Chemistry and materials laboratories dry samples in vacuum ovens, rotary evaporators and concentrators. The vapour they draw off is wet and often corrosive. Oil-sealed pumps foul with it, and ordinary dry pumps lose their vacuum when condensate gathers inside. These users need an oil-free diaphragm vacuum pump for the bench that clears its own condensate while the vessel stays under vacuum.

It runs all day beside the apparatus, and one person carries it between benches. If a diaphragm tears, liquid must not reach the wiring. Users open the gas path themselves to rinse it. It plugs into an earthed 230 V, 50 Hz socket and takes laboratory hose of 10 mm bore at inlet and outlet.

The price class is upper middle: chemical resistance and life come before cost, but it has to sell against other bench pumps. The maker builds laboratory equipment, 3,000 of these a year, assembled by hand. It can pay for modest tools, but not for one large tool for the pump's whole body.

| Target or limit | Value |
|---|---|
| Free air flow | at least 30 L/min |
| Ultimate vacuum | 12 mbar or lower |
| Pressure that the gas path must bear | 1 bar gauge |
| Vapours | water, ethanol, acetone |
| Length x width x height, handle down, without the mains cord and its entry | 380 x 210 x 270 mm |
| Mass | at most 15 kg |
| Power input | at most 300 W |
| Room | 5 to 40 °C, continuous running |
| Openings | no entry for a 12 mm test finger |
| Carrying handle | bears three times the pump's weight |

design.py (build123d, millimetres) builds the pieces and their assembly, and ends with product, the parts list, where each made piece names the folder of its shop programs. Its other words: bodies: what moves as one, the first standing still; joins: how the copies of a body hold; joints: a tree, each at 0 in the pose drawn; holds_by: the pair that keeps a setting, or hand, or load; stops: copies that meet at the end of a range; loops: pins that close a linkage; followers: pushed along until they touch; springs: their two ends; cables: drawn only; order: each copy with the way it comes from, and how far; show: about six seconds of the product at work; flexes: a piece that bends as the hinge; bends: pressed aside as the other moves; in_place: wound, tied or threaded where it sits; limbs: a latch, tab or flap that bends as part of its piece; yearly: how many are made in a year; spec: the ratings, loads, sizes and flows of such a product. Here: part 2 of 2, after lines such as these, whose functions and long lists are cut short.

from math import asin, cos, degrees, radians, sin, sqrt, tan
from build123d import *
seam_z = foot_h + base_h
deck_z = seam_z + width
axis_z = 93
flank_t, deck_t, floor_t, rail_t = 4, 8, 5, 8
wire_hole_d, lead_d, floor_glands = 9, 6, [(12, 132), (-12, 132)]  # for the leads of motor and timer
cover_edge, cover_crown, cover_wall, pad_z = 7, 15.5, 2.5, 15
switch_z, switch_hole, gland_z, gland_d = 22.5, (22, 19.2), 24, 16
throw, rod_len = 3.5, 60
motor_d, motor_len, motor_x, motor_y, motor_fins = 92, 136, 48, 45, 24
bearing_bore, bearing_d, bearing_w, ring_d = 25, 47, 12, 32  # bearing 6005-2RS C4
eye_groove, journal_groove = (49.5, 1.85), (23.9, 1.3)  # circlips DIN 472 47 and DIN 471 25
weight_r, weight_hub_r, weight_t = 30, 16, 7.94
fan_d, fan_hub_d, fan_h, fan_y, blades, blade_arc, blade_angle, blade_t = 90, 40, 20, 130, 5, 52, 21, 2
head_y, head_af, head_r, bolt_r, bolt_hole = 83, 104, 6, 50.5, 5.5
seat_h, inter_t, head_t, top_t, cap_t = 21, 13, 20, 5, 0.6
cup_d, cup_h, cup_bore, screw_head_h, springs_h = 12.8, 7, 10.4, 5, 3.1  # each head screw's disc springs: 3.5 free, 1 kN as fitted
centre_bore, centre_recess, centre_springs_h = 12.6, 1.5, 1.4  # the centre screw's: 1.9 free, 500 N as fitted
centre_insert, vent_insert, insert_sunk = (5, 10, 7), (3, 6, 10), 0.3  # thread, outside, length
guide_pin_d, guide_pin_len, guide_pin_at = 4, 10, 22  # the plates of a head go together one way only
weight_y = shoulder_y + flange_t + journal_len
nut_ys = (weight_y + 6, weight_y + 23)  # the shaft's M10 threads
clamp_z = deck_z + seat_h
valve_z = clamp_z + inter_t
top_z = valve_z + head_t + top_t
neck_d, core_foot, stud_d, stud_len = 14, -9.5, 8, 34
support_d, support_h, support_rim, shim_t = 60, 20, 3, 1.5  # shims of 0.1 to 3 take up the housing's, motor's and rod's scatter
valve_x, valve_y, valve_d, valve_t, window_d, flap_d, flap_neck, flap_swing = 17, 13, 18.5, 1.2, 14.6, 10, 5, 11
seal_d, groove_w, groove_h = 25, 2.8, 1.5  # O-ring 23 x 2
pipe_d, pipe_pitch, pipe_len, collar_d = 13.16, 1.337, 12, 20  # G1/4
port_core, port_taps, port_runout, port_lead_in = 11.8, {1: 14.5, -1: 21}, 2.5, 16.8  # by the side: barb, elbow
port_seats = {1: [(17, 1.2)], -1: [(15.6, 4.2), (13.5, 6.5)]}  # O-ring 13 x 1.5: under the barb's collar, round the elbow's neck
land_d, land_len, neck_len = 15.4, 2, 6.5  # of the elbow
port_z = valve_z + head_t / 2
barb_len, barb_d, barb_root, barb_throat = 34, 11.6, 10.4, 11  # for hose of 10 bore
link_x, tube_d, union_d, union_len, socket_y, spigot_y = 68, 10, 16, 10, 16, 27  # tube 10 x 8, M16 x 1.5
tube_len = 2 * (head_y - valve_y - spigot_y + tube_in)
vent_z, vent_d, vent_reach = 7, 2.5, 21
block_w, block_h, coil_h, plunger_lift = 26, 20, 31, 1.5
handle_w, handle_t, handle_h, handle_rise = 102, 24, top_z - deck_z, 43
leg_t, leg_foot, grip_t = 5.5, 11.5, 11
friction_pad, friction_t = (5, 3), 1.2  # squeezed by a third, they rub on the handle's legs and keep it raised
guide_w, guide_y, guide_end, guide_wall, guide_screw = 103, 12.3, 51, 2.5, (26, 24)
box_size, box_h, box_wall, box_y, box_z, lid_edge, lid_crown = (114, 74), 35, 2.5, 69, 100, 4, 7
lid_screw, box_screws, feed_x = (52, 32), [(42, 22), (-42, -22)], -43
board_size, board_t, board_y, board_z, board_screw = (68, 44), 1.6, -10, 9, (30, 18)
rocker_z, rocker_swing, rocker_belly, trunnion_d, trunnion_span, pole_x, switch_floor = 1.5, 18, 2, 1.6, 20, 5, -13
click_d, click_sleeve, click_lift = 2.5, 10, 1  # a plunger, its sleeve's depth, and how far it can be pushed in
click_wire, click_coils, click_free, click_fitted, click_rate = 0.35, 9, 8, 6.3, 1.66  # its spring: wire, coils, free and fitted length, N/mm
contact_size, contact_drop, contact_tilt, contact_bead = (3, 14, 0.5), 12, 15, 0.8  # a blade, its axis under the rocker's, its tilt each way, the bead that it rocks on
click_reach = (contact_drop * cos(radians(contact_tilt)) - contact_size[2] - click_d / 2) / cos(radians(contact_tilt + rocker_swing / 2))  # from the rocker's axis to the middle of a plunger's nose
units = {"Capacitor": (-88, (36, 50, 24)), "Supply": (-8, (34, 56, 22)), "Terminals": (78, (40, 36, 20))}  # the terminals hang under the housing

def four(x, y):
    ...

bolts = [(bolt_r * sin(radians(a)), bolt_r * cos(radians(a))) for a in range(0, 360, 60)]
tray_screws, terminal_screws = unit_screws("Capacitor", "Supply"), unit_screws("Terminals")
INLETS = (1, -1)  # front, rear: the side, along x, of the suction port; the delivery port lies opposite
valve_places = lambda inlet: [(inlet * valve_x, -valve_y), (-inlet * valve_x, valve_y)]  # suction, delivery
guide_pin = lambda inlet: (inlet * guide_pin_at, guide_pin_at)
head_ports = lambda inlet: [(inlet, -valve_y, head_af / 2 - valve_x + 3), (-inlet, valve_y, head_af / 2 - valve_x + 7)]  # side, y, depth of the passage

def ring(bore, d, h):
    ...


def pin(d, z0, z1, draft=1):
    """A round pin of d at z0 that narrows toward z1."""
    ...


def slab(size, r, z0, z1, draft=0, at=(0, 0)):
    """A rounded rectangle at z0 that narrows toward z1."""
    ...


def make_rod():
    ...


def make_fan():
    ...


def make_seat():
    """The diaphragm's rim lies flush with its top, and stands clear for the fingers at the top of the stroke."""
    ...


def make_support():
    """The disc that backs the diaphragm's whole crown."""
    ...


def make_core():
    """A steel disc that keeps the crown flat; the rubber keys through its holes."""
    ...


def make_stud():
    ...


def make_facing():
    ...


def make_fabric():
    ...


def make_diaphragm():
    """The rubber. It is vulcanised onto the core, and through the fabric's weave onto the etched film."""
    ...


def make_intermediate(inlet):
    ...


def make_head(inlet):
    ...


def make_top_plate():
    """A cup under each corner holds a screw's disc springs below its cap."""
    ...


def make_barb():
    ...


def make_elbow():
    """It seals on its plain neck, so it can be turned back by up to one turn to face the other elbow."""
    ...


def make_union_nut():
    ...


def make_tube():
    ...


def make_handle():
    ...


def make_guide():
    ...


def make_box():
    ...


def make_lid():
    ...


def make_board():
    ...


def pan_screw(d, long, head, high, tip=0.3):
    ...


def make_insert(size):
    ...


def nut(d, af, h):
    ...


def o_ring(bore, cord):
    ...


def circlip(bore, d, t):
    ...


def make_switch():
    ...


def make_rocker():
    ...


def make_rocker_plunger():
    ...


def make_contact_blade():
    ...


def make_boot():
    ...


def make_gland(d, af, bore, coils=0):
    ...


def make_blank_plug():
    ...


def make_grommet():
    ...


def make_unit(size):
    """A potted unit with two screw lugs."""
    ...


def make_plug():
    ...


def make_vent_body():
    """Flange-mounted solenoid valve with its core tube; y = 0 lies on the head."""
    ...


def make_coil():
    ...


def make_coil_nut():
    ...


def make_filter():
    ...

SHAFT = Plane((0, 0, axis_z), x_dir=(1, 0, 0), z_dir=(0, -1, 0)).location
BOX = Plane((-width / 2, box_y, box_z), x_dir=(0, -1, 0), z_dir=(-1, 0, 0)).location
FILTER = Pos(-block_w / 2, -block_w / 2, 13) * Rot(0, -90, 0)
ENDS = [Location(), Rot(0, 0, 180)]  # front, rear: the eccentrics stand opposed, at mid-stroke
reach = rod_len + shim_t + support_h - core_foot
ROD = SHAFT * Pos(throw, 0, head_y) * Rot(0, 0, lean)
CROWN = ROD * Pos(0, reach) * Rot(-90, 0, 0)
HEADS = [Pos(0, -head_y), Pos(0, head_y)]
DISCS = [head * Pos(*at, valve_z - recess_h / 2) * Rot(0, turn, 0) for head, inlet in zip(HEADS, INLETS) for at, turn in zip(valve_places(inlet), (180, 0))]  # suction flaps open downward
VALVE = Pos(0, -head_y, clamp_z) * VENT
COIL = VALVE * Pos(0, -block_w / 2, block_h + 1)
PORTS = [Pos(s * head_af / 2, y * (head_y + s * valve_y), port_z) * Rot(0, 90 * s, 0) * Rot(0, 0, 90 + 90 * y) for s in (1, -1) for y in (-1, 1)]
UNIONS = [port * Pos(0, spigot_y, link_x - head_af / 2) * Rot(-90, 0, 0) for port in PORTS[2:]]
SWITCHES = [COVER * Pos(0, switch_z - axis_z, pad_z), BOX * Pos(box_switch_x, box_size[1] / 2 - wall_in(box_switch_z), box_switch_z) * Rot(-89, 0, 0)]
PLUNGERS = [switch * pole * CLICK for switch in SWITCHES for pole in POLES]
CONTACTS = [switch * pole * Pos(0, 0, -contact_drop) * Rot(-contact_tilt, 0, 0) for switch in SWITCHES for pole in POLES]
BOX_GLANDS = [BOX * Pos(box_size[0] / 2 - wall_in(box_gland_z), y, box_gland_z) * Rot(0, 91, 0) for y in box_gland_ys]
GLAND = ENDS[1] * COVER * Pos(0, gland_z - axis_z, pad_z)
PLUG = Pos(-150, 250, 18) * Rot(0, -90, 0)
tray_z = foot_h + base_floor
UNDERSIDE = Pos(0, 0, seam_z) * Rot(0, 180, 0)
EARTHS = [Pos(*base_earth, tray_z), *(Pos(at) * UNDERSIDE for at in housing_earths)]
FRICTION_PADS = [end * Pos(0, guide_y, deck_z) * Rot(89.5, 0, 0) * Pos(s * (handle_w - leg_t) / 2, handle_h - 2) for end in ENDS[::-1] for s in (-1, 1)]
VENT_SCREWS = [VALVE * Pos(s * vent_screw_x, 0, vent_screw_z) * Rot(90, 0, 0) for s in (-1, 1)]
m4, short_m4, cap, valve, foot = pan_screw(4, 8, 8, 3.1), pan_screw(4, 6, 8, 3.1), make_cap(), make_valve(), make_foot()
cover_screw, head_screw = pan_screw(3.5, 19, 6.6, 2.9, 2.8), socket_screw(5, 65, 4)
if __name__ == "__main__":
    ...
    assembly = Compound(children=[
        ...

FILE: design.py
        *[end * SHAFT * Pos(0, 0, weight_y + weight_t + 2) * (nut(10, 16, 8.4) + Pos(0, 0, 8.4) * ring(10, 14, 3)) for end in ENDS],  # Shaft nut
        SHAFT * Pos(0, 0, fan_y) * make_fan(),  # Fan-1
        SHAFT * Pos(0, 0, fan_y + fan_h) * ring(4.3, 9, 0.5),  # Fan washer-1
        SHAFT * Pos(0, 0, fan_y + fan_h + 0.5) * m4,  # Fan screw-1
        *[end * ROD * Pos(0, 0, -bearing_w / 2) * ring(bearing_bore, ring_d, bearing_w) for end in ENDS],  # Bearing inner ring
        *[end * ROD * Pos(0, 0, -bearing_w / 2) * ring(ring_d + 0.1, bearing_d, bearing_w) for end in ENDS],  # Bearing outer ring
        *[end * ROD * Pos(0, 0, bearing_w / 2) * circlip(journal_groove[0], 29.9, 1.2) for end in ENDS],  # Journal circlip
        *[end * ROD * Pos(0, 0, bearing_w / 2) * circlip(40.7, eye_groove[0], 1.75) for end in ENDS],  # Eye circlip
        *[end * ROD * make_rod() for end in ENDS],  # Connecting rod
        *[end * CROWN * Pos(0, 0, rod_len - reach) * ring(stud_d + 0.1, 14, shim_t) for end in ENDS],  # Shim
        *[end * CROWN * Pos(0, 0, core_foot) * make_support() for end in ENDS],  # Support disc
        *[end * CROWN * make_core() for end in ENDS],  # Diaphragm core
        *[end * CROWN * make_stud() for end in ENDS],  # Core stud
        *[head * Pos(0, 0, clamp_z) * make_diaphragm() for head in HEADS],  # Diaphragm
        *[head * Pos(0, 0, clamp_z) * make_fabric() for head in HEADS],  # Diaphragm fabric
        *[head * Pos(0, 0, clamp_z) * make_facing() for head in HEADS],  # Diaphragm facing
        *[head * Pos(0, 0, deck_z) * make_seat() for head in HEADS],  # Head seat
        HEADS[0] * Pos(0, 0, clamp_z) * make_intermediate(INLETS[0]),  # Front intermediate plate-1
        HEADS[1] * Pos(0, 0, clamp_z) * make_intermediate(INLETS[1]),  # Rear intermediate plate-1
        *[head * Pos(0, 0, valve_z - insert_sunk) * make_insert(centre_insert) for head in HEADS],  # Centre insert
        *[place * make_insert(vent_insert) for place in VENT_SCREWS],  # Vent insert
        *[head * Pos(*guide_pin(inlet), valve_z - guide_pin_len / 2) * pin(guide_pin_d, 0, guide_pin_len, 0) for head, inlet in zip(HEADS, INLETS)],  # Guide pin
        *[place * valve for place in DISCS],  # Valve disc
        *[head * Pos(*at, valve_z - groove_h / 2) * o_ring(23, 2) for head, inlet in zip(HEADS, INLETS) for at in valve_places(inlet)],  # Valve seal
        HEADS[0] * Pos(0, 0, valve_z) * make_head(INLETS[0]),  # Front head plate-1
        HEADS[1] * Pos(0, 0, valve_z) * make_head(INLETS[1]),  # Rear head plate-1
        *[head * Pos(0, 0, top_z - top_t) * make_top_plate() for head in HEADS],  # Top plate
        *[head * Pos(x, y, top_z - cap_t - screw_head_h - springs_h) * ring(5.2, 10, springs_h) for head in HEADS for x, y in bolts],  # Disc spring stack
        *[head * Pos(x, y, top_z - cap_t - screw_head_h) * head_screw for head in HEADS for x, y in bolts],  # Head screw
        *[head * Pos(x, y, top_z - cap_t) * cap for head in HEADS for x, y in bolts],  # Screw cap
        *[head * Pos(0, 0, top_z - centre_recess) * ring(5.2, 12, centre_springs_h) for head in HEADS],  # Spring washer
        *[head * Pos(0, 0, top_z - centre_recess + centre_springs_h) * pan_screw(5, 30, 9.5, 3.7) for head in HEADS],  # Centre screw
        *[port * Pos(0, 0, -depth) * o_ring(13, 1.5) for port, depth in zip(PORTS, (0.6, 0.6, land_len + 1.1, land_len + 1.1))],  # Port seal
        *[port * make_barb() for port in PORTS[:2]],  # Hose barb
        *[port * make_elbow() for port in PORTS[2:]],  # Elbow
        *[union * Pos(0, 0, 0.6) * o_ring(9.5, 1.5) for union in UNIONS],  # Tube seal
        *[union * make_union_nut() for union in UNIONS],  # Union nut
        Pos(-link_x, tube_len / 2, port_z) * Rot(90, 0, 0) * make_tube(),  # Link tube-1
        Pos(0, 0, deck_z) * Rot(90, 0, 0) * make_handle(),  # Handle-1
        *[end * Pos(0, 0, deck_z) * make_guide() for end in ENDS[::-1]],  # Handle guide
        *[place * slab(friction_pad, 0, 0, friction_t) for place in FRICTION_PADS],  # Friction pad
        *[Pos(x, y, top_z - 6) * pan_screw(5, 60, 9.5, 3.7) for x, y in four(*guide_screw)],  # Guide screw
        VALVE * make_vent_body(),  # Vent valve-1
        VALVE * Pos(0, -block_w / 2, 11) * pin(7, 0, 22, 0),  # Vent plunger-1
        VALVE * Pos(0, -0.6, vent_z) * Rot(90, 0, 0) * o_ring(4, 1.5),  # Vent seal-1
        *[place * Pos(0, 0, block_w - 2.5) * pan_screw(3, 30, 5.6, 2.4) for place in VENT_SCREWS],  # Vent screw
        COIL * make_coil(),  # Coil-1
        COIL * Pos(0, 0, coil_h) * make_coil_nut(),  # Coil nut-1
        VALVE * FILTER * make_filter(),  # Air filter-1
        BOX * make_box(),  # Timer box-1
        BOX * Pos(0, 0, box_h) * make_lid(),  # Timer lid-1
        BOX * Pos(0, board_y, board_z) * make_board(),  # Timer board-1
        *[BOX * Pos(x, y, 4) * m4 for x, y in box_screws],  # Box screw
        *[BOX * Pos(x, y + board_y, board_z + board_t) * pan_screw(2.9, 6.5, 5.5, 2.4, 2.3) for x, y in four(*board_screw)],  # Board screw
        *[BOX * Pos(x, y, box_h + 2) * pan_screw(2.9, 13, 5.5, 2.4, 2.3) for x, y in four(*lid_screw)],  # Lid screw
        BOX_GLANDS[0] * make_gland(12, 15, 4.5),  # Coil gland-1
        BOX_GLANDS[1] * make_blank_plug(),  # Blanking plug-1
        *[place * Pos(0, 0, -box_wall - 5) * nut(12, 17, 5) for place in BOX_GLANDS],  # Box lock nut
        *[place * make_switch() for place in SWITCHES],  # Switch
        *[place * Pos(0, 0, rocker_z) * make_rocker() for place in SWITCHES],  # Rocker
        *[place * ring(click_d - 2 * click_wire, click_d, click_fitted) for place in PLUNGERS],  # Rocker spring
        *[place * Pos(0, 0, click_reach) * make_rocker_plunger() for place in PLUNGERS],  # Rocker plunger
        *[place * make_contact_blade() for place in CONTACTS],  # Contact blade
        *[place * make_boot() for place in SWITCHES],  # Switch boot
        BOX * Pos(feed_x, 0, -flank_t) * make_grommet(),  # Grommet-1
        *[Pos(*at, seam_z + floor_t) * make_gland(12, 15, lead_d) for at in floor_glands],  # Floor gland
        GLAND * make_gland(gland_d, 19, 6.5, 10),  # Cord gland-1
        GLAND * Pos(0, 0, -cover_wall - 5) * nut(gland_d, 20, 5),  # Cord lock nut-1
        PLUG * make_plug(),  # Mains plug-1
        Pos(0, units["Capacitor"][0], tray_z) * make_unit(units["Capacitor"][1]),  # Capacitor-1
        Pos(0, units["Supply"][0], tray_z) * make_unit(units["Supply"][1]),  # Power supply-1
        Pos(0, units["Terminals"][0]) * UNDERSIDE * make_unit(units["Terminals"][1]),  # Fuse terminal block-1
        *[place * Pos(0, 0, 4) * m4 for place in (*(Pos(*at, tray_z) for at in tray_screws), *(Pos(at) * UNDERSIDE for at in terminal_screws))],  # Unit screw
        *[place * ring(4.3, 8, 1) for place in EARTHS],  # Earth washer
        *[place * Pos(0, 0, 1) * (ring(4.3, 9, 1) + slab((4, 12), 0, 0, 1, at=(0, 9))) for place in EARTHS],  # Earth tag
        *[place * Pos(0, 0, 2) * short_m4 for place in EARTHS],  # Earth screw
    ])


def copies(name, count, first=1):
    return [f"{name}-{k}" for k in range(first, first + count)]


def made(name, material, finish, **more):
    return {name: {"folder": name.lower().replace(" ", "_"), "material": material, "finish": finish, **more}}


def bought(name, what, finish=None, material=None, grams=None, **more):
    return {name: {"bought": what, **{k: v for k, v in dict(finish=finish, material=material, grams=grams, **more).items() if v}}}


def thread(d, pitch, z0, z1, male=True, at=(0, 0)):
    return {"male": male, "d": d, "pitch": pitch, "from": [*at, z0], "to": [*at, z1]}


def insert_threads(size, pitch, outer_pitch):
    return [thread(size[0], pitch, 0, -size[2], False), thread(size[1], -outer_pitch, 0, -size[2])]


def port_threads(inlet):
    return [{"male": False, "d": pipe_d, "pitch": pipe_pitch, "from": [s * (head_af / 2 - port_seats[s][-1][1]), y, head_t / 2], "to": [s * (head_af / 2 - port_taps[s]), y, head_t / 2]} for s, y, _ in head_ports(inlet)]


def spot(place, x=0, y=0, z=0):
    return [round(v, 2) for v in (place * Pos(x, y, z)).position]


def way(place, x=0, y=0, z=1):
    return [round(v, 4) for v in (place * Pos(x, y, z)).position - place.position]


def put(what, side, travel, **more):
    return {"put": [what] if isinstance(what, str) else what, "from": side, "travel": travel, **more}


def wire(colour, *points, d=2):
    return {"d": d, "finish": colour + " plastic", "through": [["frame", list(point)] for point in points]}


X, Y, Z, LEFT, FRONT, UNDER = [1, 0, 0], [0, 1, 0], [0, 0, 1], [-1, 0, 0], [0, -1, 0], [0, 0, -1]
PAINT, BLACK, WHITE = "#ecebe4 paint", "#2b2c30 plastic", "#f2f2ee plastic"
MOTOR = "capacitor motor 230 V, 245 W input, 1400 rpm, two shaft ends, finned, IP44, class F, with thermal switch and FEP-sheathed lead"
SWITCH = f"rocker switch 250 V 10 A, two poles, snap-in, with splash boot; in each pole a compression spring {click_wire} x {click_d} x {click_free}, free length {click_free}, {click_coils} active coils, {click_rate} N/mm"
SOLENOID = "solenoid valve 2/2, normally closed, flange mount, spring return, seat seal of FFKM"
SIDES = {"front": 1, "rear": 2}
valves = [(f"{side} {kind}", f"Valve disc-{2 * n - 1 + k}", side, n, k) for side, n in SIDES.items() for k, kind in enumerate(("suction", "delivery"))]
poles = [(name, k + 1, 2 * k + j) for k, name in enumerate(("mains", "dryer")) for j in (1, 2)]  # joint, switch, pole
switch_parts = lambda k: [f"Switch-{k}", f"Rocker-{k}", f"Switch boot-{k}", *(c for name in ("Rocker spring", "Rocker plunger", "Contact blade") for c in copies(name, 2, 2 * k - 1))]
terminal = lambda name, x, y: (x, units[name][0] + y, seam_z - units[name][1][2] if name == "Terminals" else tray_z + units[name][1][2])
block = lambda x, y: terminal("Terminals", x, y)
below = lambda x, y: (x, units["Terminals"][0] + y, tray_z + 4)
through_floor = lambda k: [(*floor_glands[k], z) for z in (seam_z + 34, seam_z + 20, seam_z - 8)]
LIVE = (("brown", -1), ("blue", 1))
pads = {"supply": [(-27, 2.5), (-27, -2.5)], "switch": [(14.5, 16), (19.5, 16)], "coil": [(27, -2.5), (27, 2.5)]}
on_board = lambda pad, z=0: spot(BOX, pad[0], pad[1] + board_y, board_z + board_t + z)
lug = lambda n, x, y: spot(SWITCHES[n], x, y, -21)
pumping = lambda half_turn: {name: flap_swing * ((half_turn + n) % 2 == k) for name, _, _, n, k in valves}  # a falling diaphragm sucks, a rising one delivers
passing = {name: flap_swing for name, *_ in valves}  # all four flaps off their seats
cord_end, feed_end = spot(GLAND, z=-10), spot(BOX, feed_x, 0, 14)
tags, lead_end = [spot(place, 0, 13, 2) for place in EARTHS], through_floor(0)[-1]
hinge_y = -flap_d / 2 - 0.1

product = {
    "name": "Self-drying diaphragm vacuum pump, 34 L/min",
    "yearly": 3000,
    "pieces": {
        **made("Housing", "aluminium 6063-T6", PAINT), **made("Base", "aluminium 6063-T6", PAINT),
        **made("Front cover", "PC-ABS V0", BLACK), **made("Rear cover", "PC-ABS V0", BLACK), **made("Foot", "rubber NBR", "#70737a rubber"),
        **made("Eccentric", "steel C45", "zinc steel"), **made("Counterweight", "mild steel S235", "zinc steel"), **made("Fan", "PA6-GF30", "#d9d9d6 plastic"),
        **made("Connecting rod", "aluminium A380", "aluminium"), **made("Support disc", "aluminium A380", "aluminium"),
        **made("Diaphragm core", "mild steel S235", "grey paint"), **made("Core stud", "mild steel S235", "blackened steel"), **made("Diaphragm", "rubber FKM", "black rubber"),
        **made("Diaphragm fabric", "fabric", "#e8e2d0 fabric"), **made("Diaphragm facing", "PTFE", "#e4dfd0 plastic", flexible=True, set=True), **made("Hatch", "PC V0", BLACK),
        **made("Head seat", "aluminium A380", PAINT), **made("Top plate", "aluminium A380", PAINT),
        **made("Front intermediate plate", "PTFE", BLACK), **made("Rear intermediate plate", "PTFE", BLACK),
        **made("Front head plate", "PTFE", BLACK, threads=port_threads(1)), **made("Rear head plate", "PTFE", BLACK, threads=port_threads(-1)),
        **made("Valve disc", "rubber FFKM", "black rubber"),
        **made("Hose barb", "PFA", WHITE, threads=[thread(pipe_d, pipe_pitch, 0, -pipe_len)]), **made("Link tube", "FEP", WHITE),
        **made("Elbow", "PFA", WHITE, threads=[thread(pipe_d, pipe_pitch, -neck_len, -neck_len - pipe_len), {"male": True, "d": union_d, "pitch": 1.5, "from": [0, socket_y, link_x - head_af / 2], "to": [0, spigot_y, link_x - head_af / 2]}]),
        **made("Union nut", "PFA", WHITE, threads=[thread(union_d, 1.5, -union_len, 0, False)]),
        **made("Handle", "PA6-GF30", "#5fb4e8 plastic"), **made("Handle guide", "PA6-GF30", BLACK),
        **made("Timer box", "PC-ABS V0", BLACK), **made("Timer lid", "PC-ABS V0", BLACK), **made("Timer board", "FR4", "green plastic"),
        **bought("Motor", MOTOR, "#202124 paint", "steel", 5400, threads=[{"male": False, "d": 6, "pitch": 1, "from": [x, seam_z + rail_t - axis_z, z], "to": [x, seam_z + rail_t - axis_z + 15, z]} for x, z in four(motor_x, motor_y)]),
        **bought("Motor shaft", MOTOR, "steel", "steel", 440, threads=[thread(10, 1.5, s * nut_ys[0], s * nut_ys[1]) for s in (-1, 1)] + [thread(4, 0.7, fan_y + fan_h - 2.5, fan_y + fan_h - 10.5, False)]),
        **bought("Bearing inner ring", "BEARING 6005"), **bought("Bearing outer ring", "BEARING 6005"),
        **bought("Eye circlip", "circlip DIN 472 47x1.75", "blackened steel", "spring steel", flexible=True), **bought("Journal circlip", "circlip DIN 471 25x1.2", "blackened steel", "spring steel", flexible=True),
        **bought("Motor washer", "serrated lock washer DIN 6798 A M6", "zinc steel", "spring steel"), **bought("Earth washer", "serrated lock washer DIN 6798 A M4", "zinc steel", "spring steel"),
        **bought("Key", "parallel key DIN 6885 A 5x5x25", "steel", "steel"), **bought("Shim", "shim rings DIN 988 8x14, 1.5 in all", "steel", "steel"),  # chosen for each head by a depth gauge on the crown
        **bought("Shaft washer", "ISO7089 M10"), **bought("Shaft nut", "ISO7040 M10"), **bought("Motor screw", "ISO4762 M6x20"),
        # Base, head, guide, foot, box and unit screws also take thread locker, which seals those in the housing's floor; the core studs take a weak grade
        **bought("Base screw", "ISO10642 M4x40"), **bought("Cover screw", "TAPPING 3.5x19", "blackened steel"),
        **bought("Head screw", "ISO4762 M5x65", "stainless steel"), **bought("Screw cap", "cover cap for M5 socket screw", WHITE, "HDPE"),
        **bought("Disc spring stack", "six disc springs DIN 2093 A 10x5.2x0.5, two packs of three in series", "blackened steel", "spring steel"),
        **bought("Spring washer", "two disc springs 12x5.2x0.6 in series", "stainless steel", "stainless spring steel 301"), **bought("Guide pin", "ISO2338 4x10", "stainless steel"),
        **bought("Centre insert", "self-tapping insert for soft plastics M5, 10 x 7", "stainless steel", "stainless steel 303", threads=insert_threads(centre_insert, 0.8, 2)),
        **bought("Vent insert", "self-tapping insert for soft plastics M3, 6 x 10", "stainless steel", "stainless steel 303", threads=insert_threads(vent_insert, 0.5, 1.5)),
        **bought("Friction pad", "self-adhesive pad of microcellular polyurethane 5 x 3 x 1.2", "black rubber", "foam"),
        **bought("Centre screw", "ISO7045 M5x30", "white paint"), **bought("Guide screw", "ISO7045 M5x60", "blackened steel"),
        **bought("Vent screw", "ISO7045 M3x30", "stainless steel"), **bought("Board screw", "TAPPING 2.9x6.5"), **bought("Lid screw", "TAPPING 2.9x13"),
        **{f"{name} screw": {"bought": "ISO7045 M4x8"} for name in ("Foot", "Fan", "Box", "Unit")}, **{f"{name} screw": {"bought": "ISO7045 M4x6"} for name in ("Earth", "Hatch")}, **bought("Fan washer", "DIN137 M4"),
        **{f"{name} seal": {"bought": "ORING " + size, "material": "rubber FFKM"} for name, size in (("Valve", "23x2"), ("Port", "13x1.5"), ("Tube", "9.5x1.5"), ("Vent", "4x1.5"))},
        **bought("Vent valve", SOLENOID, "#e3e5ea paint", "stainless steel 316", 100, threads=[thread(8, 1, block_h + 1 + coil_h, block_h + 4 + coil_h, at=(0, -block_w / 2)), {"male": False, "d": 8, "pitch": 1, "from": spot(FILTER), "to": spot(FILTER, z=-5.5)}]),
        **bought("Vent plunger", SOLENOID, "stainless steel", "stainless steel 430", 6), **bought("Coil", "solenoid coil 24 V 5 W, with moulded lead", BLACK, "PA6", 70),
        **bought("Coil nut", "knurled coil nut M8x1", "chrome", "brass", threads=[thread(8, 1, 0, 3, False)]),
        **bought("Air filter", "air intake filter M8x1", "#dfe3ea plastic", "PP", 2, threads=[thread(8, 1, 0, -5)]),
        **bought("Switch", SWITCH, BLACK, "PA6", 8), **bought("Rocker", SWITCH, "#6fd06a plastic", "PC", 1), **bought("Switch boot", SWITCH, "clear", "silicone", 2),
        **bought("Rocker spring", SWITCH, "steel", "spring steel"), **bought("Rocker plunger", SWITCH, WHITE, "PA6"), **bought("Contact blade", SWITCH, "silver", "brass"),
        **bought("Coil gland", "cable gland M12x1.5", BLACK, "PA6", threads=[thread(12, 1.5, 0, -8)]), **bought("Floor gland", "cable gland M12x1.5", BLACK, "PA6", threads=[thread(12, 1.5, 0, -8)]),
        **bought("Blanking plug", "blanking plug M12x1.5", BLACK, "PA6", threads=[thread(12, 1.5, 0, -8)]),
        **bought("Box lock nut", "gland lock nut M12x1.5", BLACK, "PA6", threads=[thread(12, 1.5, 0, 5, False)]),
        **bought("Cord gland", "cable gland M16x1.5 with spiral bend guard", BLACK, "PA6", threads=[thread(gland_d, 1.5, 0, -8)]),
        **bought("Cord lock nut", "gland lock nut M16x1.5", BLACK, "PA6", threads=[thread(gland_d, 1.5, 0, 5, False)]),
        **bought("Grommet", "grommet 7 x 9 x 4, EPDM, with a sealing lip of 5 bore for a lead of 6", "black rubber", "rubber"), **bought("Mains plug", "earthed mains plug CEE 7/7, moulded on its cord", BLACK, "PVC", 60),
        **bought("Capacitor", "motor run capacitor 6 uF 450 V", BLACK, "PP", 60), **bought("Power supply", "potted power supply 230 V to 24 V 10 W", BLACK, "PBT", 70),
        **bought("Fuse terminal block", "terminal block, eight ways, with fuse T2.5 A 250 V", WHITE, "PA6", 25), **bought("Earth tag", "ring terminal M4", "tin", "copper"),
    },
    "bodies": {
        "frame": ["Housing-1"],
        "crank": ["Motor shaft-1", "Fan-1", "Fan washer-1", "Fan screw-1", *(c for name in ("Key", "Eccentric", "Journal circlip", "Counterweight", "Shaft washer", "Shaft nut", "Bearing inner ring") for c in copies(name, 2))],
        **{f"{side} rod": [f"{name}-{n}" for name in ("Connecting rod", "Bearing outer ring", "Eye circlip", "Shim", "Support disc", "Diaphragm core", "Core stud")] for side, n in SIDES.items()},
        "plunger": ["Vent plunger-1"], "handle": ["Handle-1"], "mains rocker": ["Rocker-1"], "dryer rocker": ["Rocker-2"],
        **{f"{name.lower()} {n}": [f"{name}-{n}"] for name in ("Rocker plunger", "Contact blade") for *_, n in poles},
    },
    "joins": [
        *([f"{a}-{n}", f"{b}-{n}", how] for n in (1, 2) for a, b, how in (("Bearing inner ring", "Eccentric", "press"), ("Bearing outer ring", "Connecting rod", "press"), ("Core stud", "Diaphragm core", "weld"),  # by laser, round the spigot and through the whole core
                                                                        ("Diaphragm", "Diaphragm core", "overmould"), ("Diaphragm", "Diaphragm fabric", "overmould"), ("Diaphragm", "Diaphragm facing", "overmould"),
                                                                        ("Journal circlip", "Eccentric", "snap"), ("Eye circlip", "Connecting rod", "snap"))),
        *([cap, screw, "press"] for cap, screw in zip(copies("Screw cap", 12), copies("Head screw", 12))),
        *([f"Guide pin-{n}", f"{side.title()} intermediate plate-1", "press"] for side, n in SIDES.items()),
        *([pad, f"Handle guide-{1 + k // 2}", "glue"] for k, pad in enumerate(copies("Friction pad", 4))),
        *([seal, "Link tube-1", "clamp"] for seal in copies("Tube seal", 2)),  # the union nuts' cones draw them tight
        ["Switch-1", "Front cover-1", "snap"], ["Switch-2", "Timer box-1", "snap"],
    ],
    "joints": [
        {"name": "motor", "type": "hinge", "on": "frame", "moves": "crank", "at": [0, 0, axis_z], "axis": FRONT},
        # The rubber web carries the rod's top, which rises and rocks without a guide
        *({"name": f"{side} stroke", "type": "turn-slide", "on": "frame", "moves": f"{side} rod", "at": spot(ENDS[n - 1] * CROWN), "axis": Z, "about": Y, "flexes": f"Diaphragm-{n}"} for side, n in SIDES.items()),
        {"name": "vent", "type": "slide", "on": "frame", "moves": "plunger", "at": spot(COIL), "axis": Z, "range": [0, plunger_lift], "holds_by": ["Vent plunger-1", "Vent valve-1"]},  # by the unit's own spring
        {"name": "handle", "type": "slide", "on": "frame", "moves": "handle", "at": [0, 0, top_z], "axis": Z, "range": [0, handle_rise], "holds_by": ["Friction pad-1", "Handle-1"]},
        *({"name": name, "type": "hinge", "on": "frame", "moves": f"{name} rocker", "at": spot(SWITCHES[k], z=rocker_z), "axis": way(SWITCHES[k], -1, 0, 0), "range": [0, rocker_swing], "holds_by": [f"Rocker plunger-{2 * k + 1}", f"Contact blade-{2 * k + 1}"]} for k, name in enumerate(("mains", "dryer"))),
        *({"name": f"contact {n}", "type": "hinge", "on": "frame", "moves": f"contact blade {n}", "at": spot(CONTACTS[n - 1]), "axis": way(CONTACTS[n - 1], 1, 0, 0), "range": [0, 2 * contact_tilt]} for *_, n in poles),
        *({"name": f"click {n}", "type": "slide", "on": f"{name} rocker", "moves": f"rocker plunger {n}", "at": spot(PLUNGERS[n - 1], z=click_fitted), "axis": way(PLUNGERS[n - 1], z=-1), "range": [0, click_lift]} for name, _, n in poles),
    ],
    "springs": [{"copy": f"Rocker spring-{n}", "from": [f"{name} rocker", spot(PLUNGERS[n - 1])], "to": [f"rocker plunger {n}", spot(PLUNGERS[n - 1], z=click_fitted)]} for name, _, n in poles],
    "followers": [
        *({"joint": f"click {n}", "between": [f"Rocker plunger-{n}", f"Contact blade-{n}"], "toward": -1} for *_, n in poles),
        *({"joint": f"contact {n}", "between": [f"Contact blade-{n}", f"Rocker plunger-{n}"], "toward": 1} for *_, n in poles),
    ],
    "limbs": [{"name": name, "of": disc, "box": [[hinge_y, hinge_y, -valve_t], [-hinge_y, -hinge_y, valve_t]], "at": spot(place, y=hinge_y), "axis": way(place, 1, 0, 0), "range": [0, flap_swing]}
              for (name, disc, *_), place in zip(valves, DISCS)],
    "bends": [[f"{layer}-{n}", f"{metal}-{n}"] for n in (1, 2) for layer in ("Diaphragm fabric", "Diaphragm facing") for metal in ("Diaphragm core", "Core stud")],  # they rise and rock with the rod
    "loops": [{"between": [f"{side} rod", "crank"], "at": spot(ENDS[n - 1] * ROD), "axis": Y} for side, n in SIDES.items()],
    "stops": [
        {"joint": "handle", "at": 0, "between": ["Handle-1", "Housing-1"]}, {"joint": "handle", "at": handle_rise, "between": ["Handle-1", "Handle guide-1"]},
        *({"joint": "vent", "at": at, "between": ["Vent plunger-1", "Vent valve-1"]} for at in (0, plunger_lift)),
        *({"joint": name, "at": at, "between": [f"Rocker-{k}", f"Switch-{k}"]} for name, k, _ in poles[::2] for at in (0, rocker_swing)),
        *({"joint": f"contact {n}", "at": at, "between": [f"Contact blade-{n}", f"Switch-{k}"]} for _, k, n in poles for at in (0, 2 * contact_tilt)),
    ],
    "cables": [  # leads between units; those of the fuse and the thermal switch lie inside their units
        wire("black", spot(PLUG), (-120, 256, 10), (-80, 285, 4), (-30, 290, 10), (-5, 268, 21), spot(GLAND, z=80), spot(GLAND, z=70), cord_end, d=6.5),
        wire("#2b2c30", spot(COIL, -block_w / 2 - 20, 0, coil_h / 2), (-15, -153, 215), (-43, -138, 197), (-60, -114, 174), (-71, -80, 135), (-77, -48, 98), spot(BOX_GLANDS[0], z=30), spot(BOX_GLANDS[0], z=-10), d=4.5),
        *(wire(colour, spot(BOX_GLANDS[0], z=-10), on_board(pad, 6), on_board(pad), d=1.5) for colour, pad in zip(("red", "black"), pads["coil"])),
        *(wire("red", lug(1, 5, y), spot(SWITCHES[1], 5, y, -31), on_board((pad[0] - 10, 26), 12), on_board((pad[0], 26), 6), on_board(pad), d=1.5) for y, pad in zip((-4, 4), pads["switch"])),
        *(wire(colour, cord_end, (3 * s, 140, 20), below(17 * s, 34), below(17 * s, 14), block(17 * s, 12)) for colour, s in LIVE),
        wire("green", cord_end, (4, 140, 26), (4, 122, 16), (9, 106, 20), (13, 110, 30), tags[1]),  # its loop makes the earth the last core to take a pull
        wire("green", tags[2], (-10, 124, 26), (4, 148, 18), tags[0]),
        *(wire(colour, block(17 * s, -12), (22 * s, 50, 20), (22 * s, -120, 24), lug(0, 5 * s, 4)) for colour, s in LIVE),
        *(wire(colour, lug(0, 5 * s, -4), (22 * s, -120, 20), (22 * s, -40, 26), (22 * s, 40, 26), below(12 * s, -22), block(12 * s, -12)) for colour, s in LIVE),
        *(wire(colour, block(12 * s, -12), below(9 * s, -24), (10 * s, 36, 30), (10 * s, 22, 37), terminal("Supply", 10 * s, 14)) for colour, s in LIVE),
        *(wire("black", terminal("Capacitor", 15 * s, 20), (21 * s, -60, 38), (21 * s, 30, 36), below(7 * s, -26), block(7 * s, -12)) for s in (-1, 1)),
        wire("blue", block(-7, 12), below(-5, 5), below(10, 5), block(12, 12)),  # the capacitor lies between the auxiliary winding and switched neutral
        wire("black", (-motor_d / 2 - 3, 22, axis_z + 4), (-51.5, 34, axis_z + 5), (-51.5, 60, axis_z + 5), (-46, 108, 74), (-10, 128, 92), *through_floor(0), d=lead_d),
        *(wire(colour, lead_end, (x, 116, 24), below(x, 22), block(x, 12)) for colour, x in (("brown", -12), ("blue", 12), ("black", 7))), wire("green", lead_end, (0, 126, 30), tags[2]),
        wire("grey", (0, units["Supply"][0] + 28, 26), (-16, 44, 32), (-23, 60, 27), (-23, 112, 25), (-16, 128, 22), *through_floor(1)[::-1], (-30, 124, 94), spot(BOX, feed_x, 0, -12), feed_end, d=lead_d),  # sheathed in FEP, like the motor's
        *(wire(colour, feed_end, on_board(pad, 6), on_board(pad), d=1.5) for colour, pad in zip(("red", "black"), pads["supply"])),
    ],
    "order": [
        put("Housing-1", Z, 10), {"put": ["Grommet-1"], "in_place": "threaded"},  # the grommet is pinched and pushed in
        {"put": copies("Floor gland", 2), "path": [[0, 0, 10], [0, 40, 0]]},
        *({"group": f"{side} crank", "steps": [put(f"Connecting rod-{n}", Z, 10), put([f"Bearing inner ring-{n}", f"Bearing outer ring-{n}"], out, 30), put(f"Eye circlip-{n}", out, 10),
                                               put(f"Eccentric-{n}", back, 30), put(f"Journal circlip-{n}", out, 10)]} for side, n, out, back in (("front", 1, FRONT, Y), ("rear", 2, Y, FRONT))),
        {"group": "drive", "steps": [
            put(["Motor-1", "Motor shaft-1"], Z, 10), put("Key-1", X, 15), put("Key-2", LEFT, 15), put("@front crank", FRONT, 90), put("@rear crank", Y, 50),
            *(put(f"{name}-{n}", side, 70) for name in ("Counterweight", "Shaft washer", "Shaft nut") for n, side in ((1, FRONT), (2, Y))),
            put("Fan-1", FRONT, 30), put("Fan washer-1", FRONT, 5), put("Fan screw-1", FRONT, 15)]},
        put("@drive", FRONT, 280), put(copies("Motor washer", 4), UNDER, 5), put(copies("Motor screw", 4), UNDER, 30),
        put("Fuse terminal block-1", UNDER, 25), put(copies("Unit screw", 2, 5), UNDER, 30), *(put(copies(f"Earth {name}", 2, 2), UNDER, 30) for name in ("washer", "tag", "screw")),
        put(copies("Head seat", 2), Z, 30),
        *({"group": f"{side} diaphragm", "steps": [  # the layers are pressed round the core in its mould
            put(f"Core stud-{n}", Z, 10), put(f"Diaphragm core-{n}", way(ENDS[n - 1] * CROWN), 10), {"put": [f"Diaphragm-{n}"], "in_place": "poured"}, put(f"Diaphragm fabric-{n}", Z, 10), put(f"Diaphragm facing-{n}", Z, 10),
            *(put(f"{name}-{n}", way(ENDS[n - 1] * CROWN, z=-1), 45) for name in ("Support disc", "Shim"))]} for side, n in SIDES.items()),
        *(put(f"@{side} diaphragm", way(ENDS[n - 1] * CROWN), 55) for side, n in SIDES.items()),
        *({"group": f"{side} plate", "steps": [
            put(f"{side.title()} intermediate plate-1", Z, 10), put([f"Centre insert-{n}", f"Guide pin-{n}"], Z, 15), *[put(copies("Vent insert", 2), way(VALVE, 0, -1, 0), 15)] * (n == 1)]} for side, n in SIDES.items()),
        *(put(f"@{side} plate", Z, 20) for side in SIDES), put(copies("Valve disc", 4), Z, 10), put(copies("Valve seal", 4), Z, 10),
        *({"group": f"{side} head", "steps": [
            put(f"{side.title()} head plate-1", Z, 10), put(f"Port seal-{n}", X, 10), put(f"Hose barb-{n}", X, 25), put(f"Port seal-{n + 2}", LEFT, 10), put(f"Elbow-{n}", LEFT, 25),
            put(f"Tube seal-{n}", inward, 10), put(f"Union nut-{n}", inward, 15)]} for side, n, inward in (("front", 1, Y), ("rear", 2, FRONT))),
        {"group": "heads", "steps": [put("@front head", Z, 10), put("Link tube-1", Y, 30), put("@rear head", Y, 30)]},
        put("@heads", Z, 30), put(copies("Top plate", 2), Z, 20), put(copies("Disc spring stack", 12), Z, 15),
        put(copies("Head screw", 12), Z, 80), put(copies("Screw cap", 12), Z, 10),  # each screw is run down until its springs are flat, then eased a sixth of a turn
        put(copies("Spring washer", 2), Z, 10), put(copies("Centre screw", 2), Z, 40),
        *({"group": f"{side} guide", "steps": [put(f"Handle guide-{n}", Z, 10), put(copies("Friction pad", 2, 2 * n - 1), inward, 5)]} for side, n, inward in (("front", 1, Y), ("rear", 2, FRONT))),
        put("Handle-1", Z, 70), *(put(f"@{side} guide", Z, 70) for side in SIDES), put(copies("Guide screw", 4), Z, 75),
        {"group": "vent", "steps": [put(["Vent valve-1", "Vent plunger-1"], Z, 10), put("Vent seal-1", way(VALVE, 0, 1, 0), 10), put("Air filter-1", way(VALVE * FILTER), 10)]},
        put("@vent", way(VALVE, 0, -1, 0), 20), put(copies("Vent screw", 2), way(VALVE, 0, -1, 0), 40), put("Coil-1", Z, 40), put("Coil nut-1", Z, 10),
        {"group": "timer", "steps": [
            put("Timer box-1", Z, 10), put(["Coil gland-1", "Blanking plug-1"], way(BOX_GLANDS[0]), 15), {"put": copies("Box lock nut", 2), "path": [[0, 8, 0], [-40, 0, 0]]},
            put("Timer board-1", LEFT, 40), put(copies("Board screw", 4), LEFT, 40), put(switch_parts(2), way(SWITCHES[1]), 30)]},
        put("@timer", LEFT, 20), put(copies("Box screw", 2), LEFT, 45), put("Timer lid-1", LEFT, 15), put(copies("Lid screw", 4), LEFT, 20),

        {"group": "base", "steps": [
            put("Base-1", Z, 10), put(["Capacitor-1", "Power supply-1", "Earth washer-1"], Z, 40), put("Earth tag-1", Z, 40), put([*copies("Unit screw", 4), "Earth screw-1"], Z, 40),
            put(copies("Foot", 4), UNDER, 10), put(copies("Foot screw", 4), UNDER, 20)]},
        put("@base", UNDER, 30), put(copies("Base screw", 4), UNDER, 50),
        {"group": "rear cover", "steps": [put("Rear cover-1", Z, 10), put("Cord gland-1", Y, 15), put("Cord lock nut-1", FRONT, 20)]},
        put("@rear cover", Y, 20), put("Front cover-1", FRONT, 25), put(copies("Cover screw", 6), FRONT, 25), put(copies("Cover screw", 6, 7), Y, 25),
        put(switch_parts(1), FRONT, 30), put("Mains plug-1", Z, 40),
        put("Hatch-1", UNDER, 10), put(copies("Hatch screw", 2), UNDER, 15),  # last: cord, switch, supply and capacitor are connected through its opening
    ],
    "show": [
        {"move": {"handle": handle_rise}, "seconds": 1}, {"move": {"handle": 0}, "seconds": 0.7}, {"move": {"mains": rocker_swing, "dryer": rocker_swing, **pumping(0)}, "seconds": 0.4},
        *(step for k in range(9) for step in (
            {"move": {"motor": 180 * k + 90}, "seconds": 0.4, "steady": True},
            {"move": {"motor": 180 * k + 110, **pumping(k + 1), "vent": plunger_lift * (k in (5, 6))}, "seconds": 0.05, "steady": True})),
    ],
    "spec": {
        "size": [189, None, 239], "grams": 12900, "volts": 230, "watts": 245, "bar": 1, "rpm": 1400, "range_c": [5, 40], "meets": ["water", "ethanol", "acetone"],
        "mates": [["Front head plate-1", "G1/4"], ["Rear head plate-1", "G1/4"]],  # the ports behind the barbs
        "wetted": [*(f"{side} {plate} plate-1" for side in ("Front", "Rear") for plate in ("intermediate", "head")), "Link tube-1", "Vent valve-1", "Vent plunger-1",
                   *(c for name, count in (("Hose barb", 2), ("Elbow", 2), ("Diaphragm facing", 2), ("Valve disc", 4), ("Valve seal", 4), ("Port seal", 4), ("Tube seal", 2)) for c in copies(name, count))],
        "work": [{"drive": "motor", "by": "motor", "out": f"{side} stroke.slide", "travel": 2 * throw, "newtons": 440, "rated": 900} for side in SIDES],  # N mm for good, against a mean load under 600: the heads stand opposed, and the rotor's inertia carries the peaks
        "loads": [{"on": "Handle-1", "newtons": 127, "way": Z, "at": [0, 0, top_z - grip_t]}, {"on": "Hose barb-1", "newtons": 60, "way": LEFT, "at": spot(PORTS[0], z=barb_len)}, {"in": "Front head plate-1", "bar": 1}],
        "flows": [
            {"of": "air", "bar": 1, "in": spot(PORTS[0], z=barb_len - 2), "out": spot(PORTS[1], z=barb_len - 2), "open": passing, "shut": {**passing, "rear suction": 0}},
            {"of": "air", "bar": 1, "in": spot(VALVE * FILTER, z=21), "out": spot(PORTS[1], z=barb_len - 2), "open": {**passing, "front suction": 0, "vent": plunger_lift}, "shut": {**passing, "vent": 0}},
        ],
        "acts": [  # the rockers are pressed through their soft boots
            {"act": "raise handle", "joint": "handle", "from": 0, "to": handle_rise, "grip": "Handle-1", "at": [handle_w / 2, 0, top_z - 10], "hold": "Housing-1", "by": [[pad, "Handle-1"] for pad in copies("Friction pad", 4)], "curve": [[0, 3], [handle_rise, 3]], "source": "worked"},
            {"act": "hose on barb", "mate": "hose of 10 bore", "grip": "Hose barb-1", "at": spot(PORTS[0], z=barb_len), "hold": "Housing-1", "by": ["hose stretched over three crests"], "curve": [[0, 0], [6, 25], [12, 38], [20, 50]], "source": "worked"},
            *({"act": "key press", "joint": name, "from": 0, "to": rocker_swing, "grip": f"Rocker-{k + 1}", "at": spot(SWITCHES[k], 0, 6, 6.5), "hold": "Housing-1",
               "by": [part for n in (2 * k + 1, 2 * k + 2) for part in (f"Rocker spring-{n}", [f"Rocker plunger-{n}", f"Contact blade-{n}"])],
               "curve": [[0, 5.9], [6, 5.2], [9, 1.5], [12, -1.4], [rocker_swing, -2]], "source": "worked"} for k, name in enumerate(("mains", "dryer"))),
        ],
    },
}
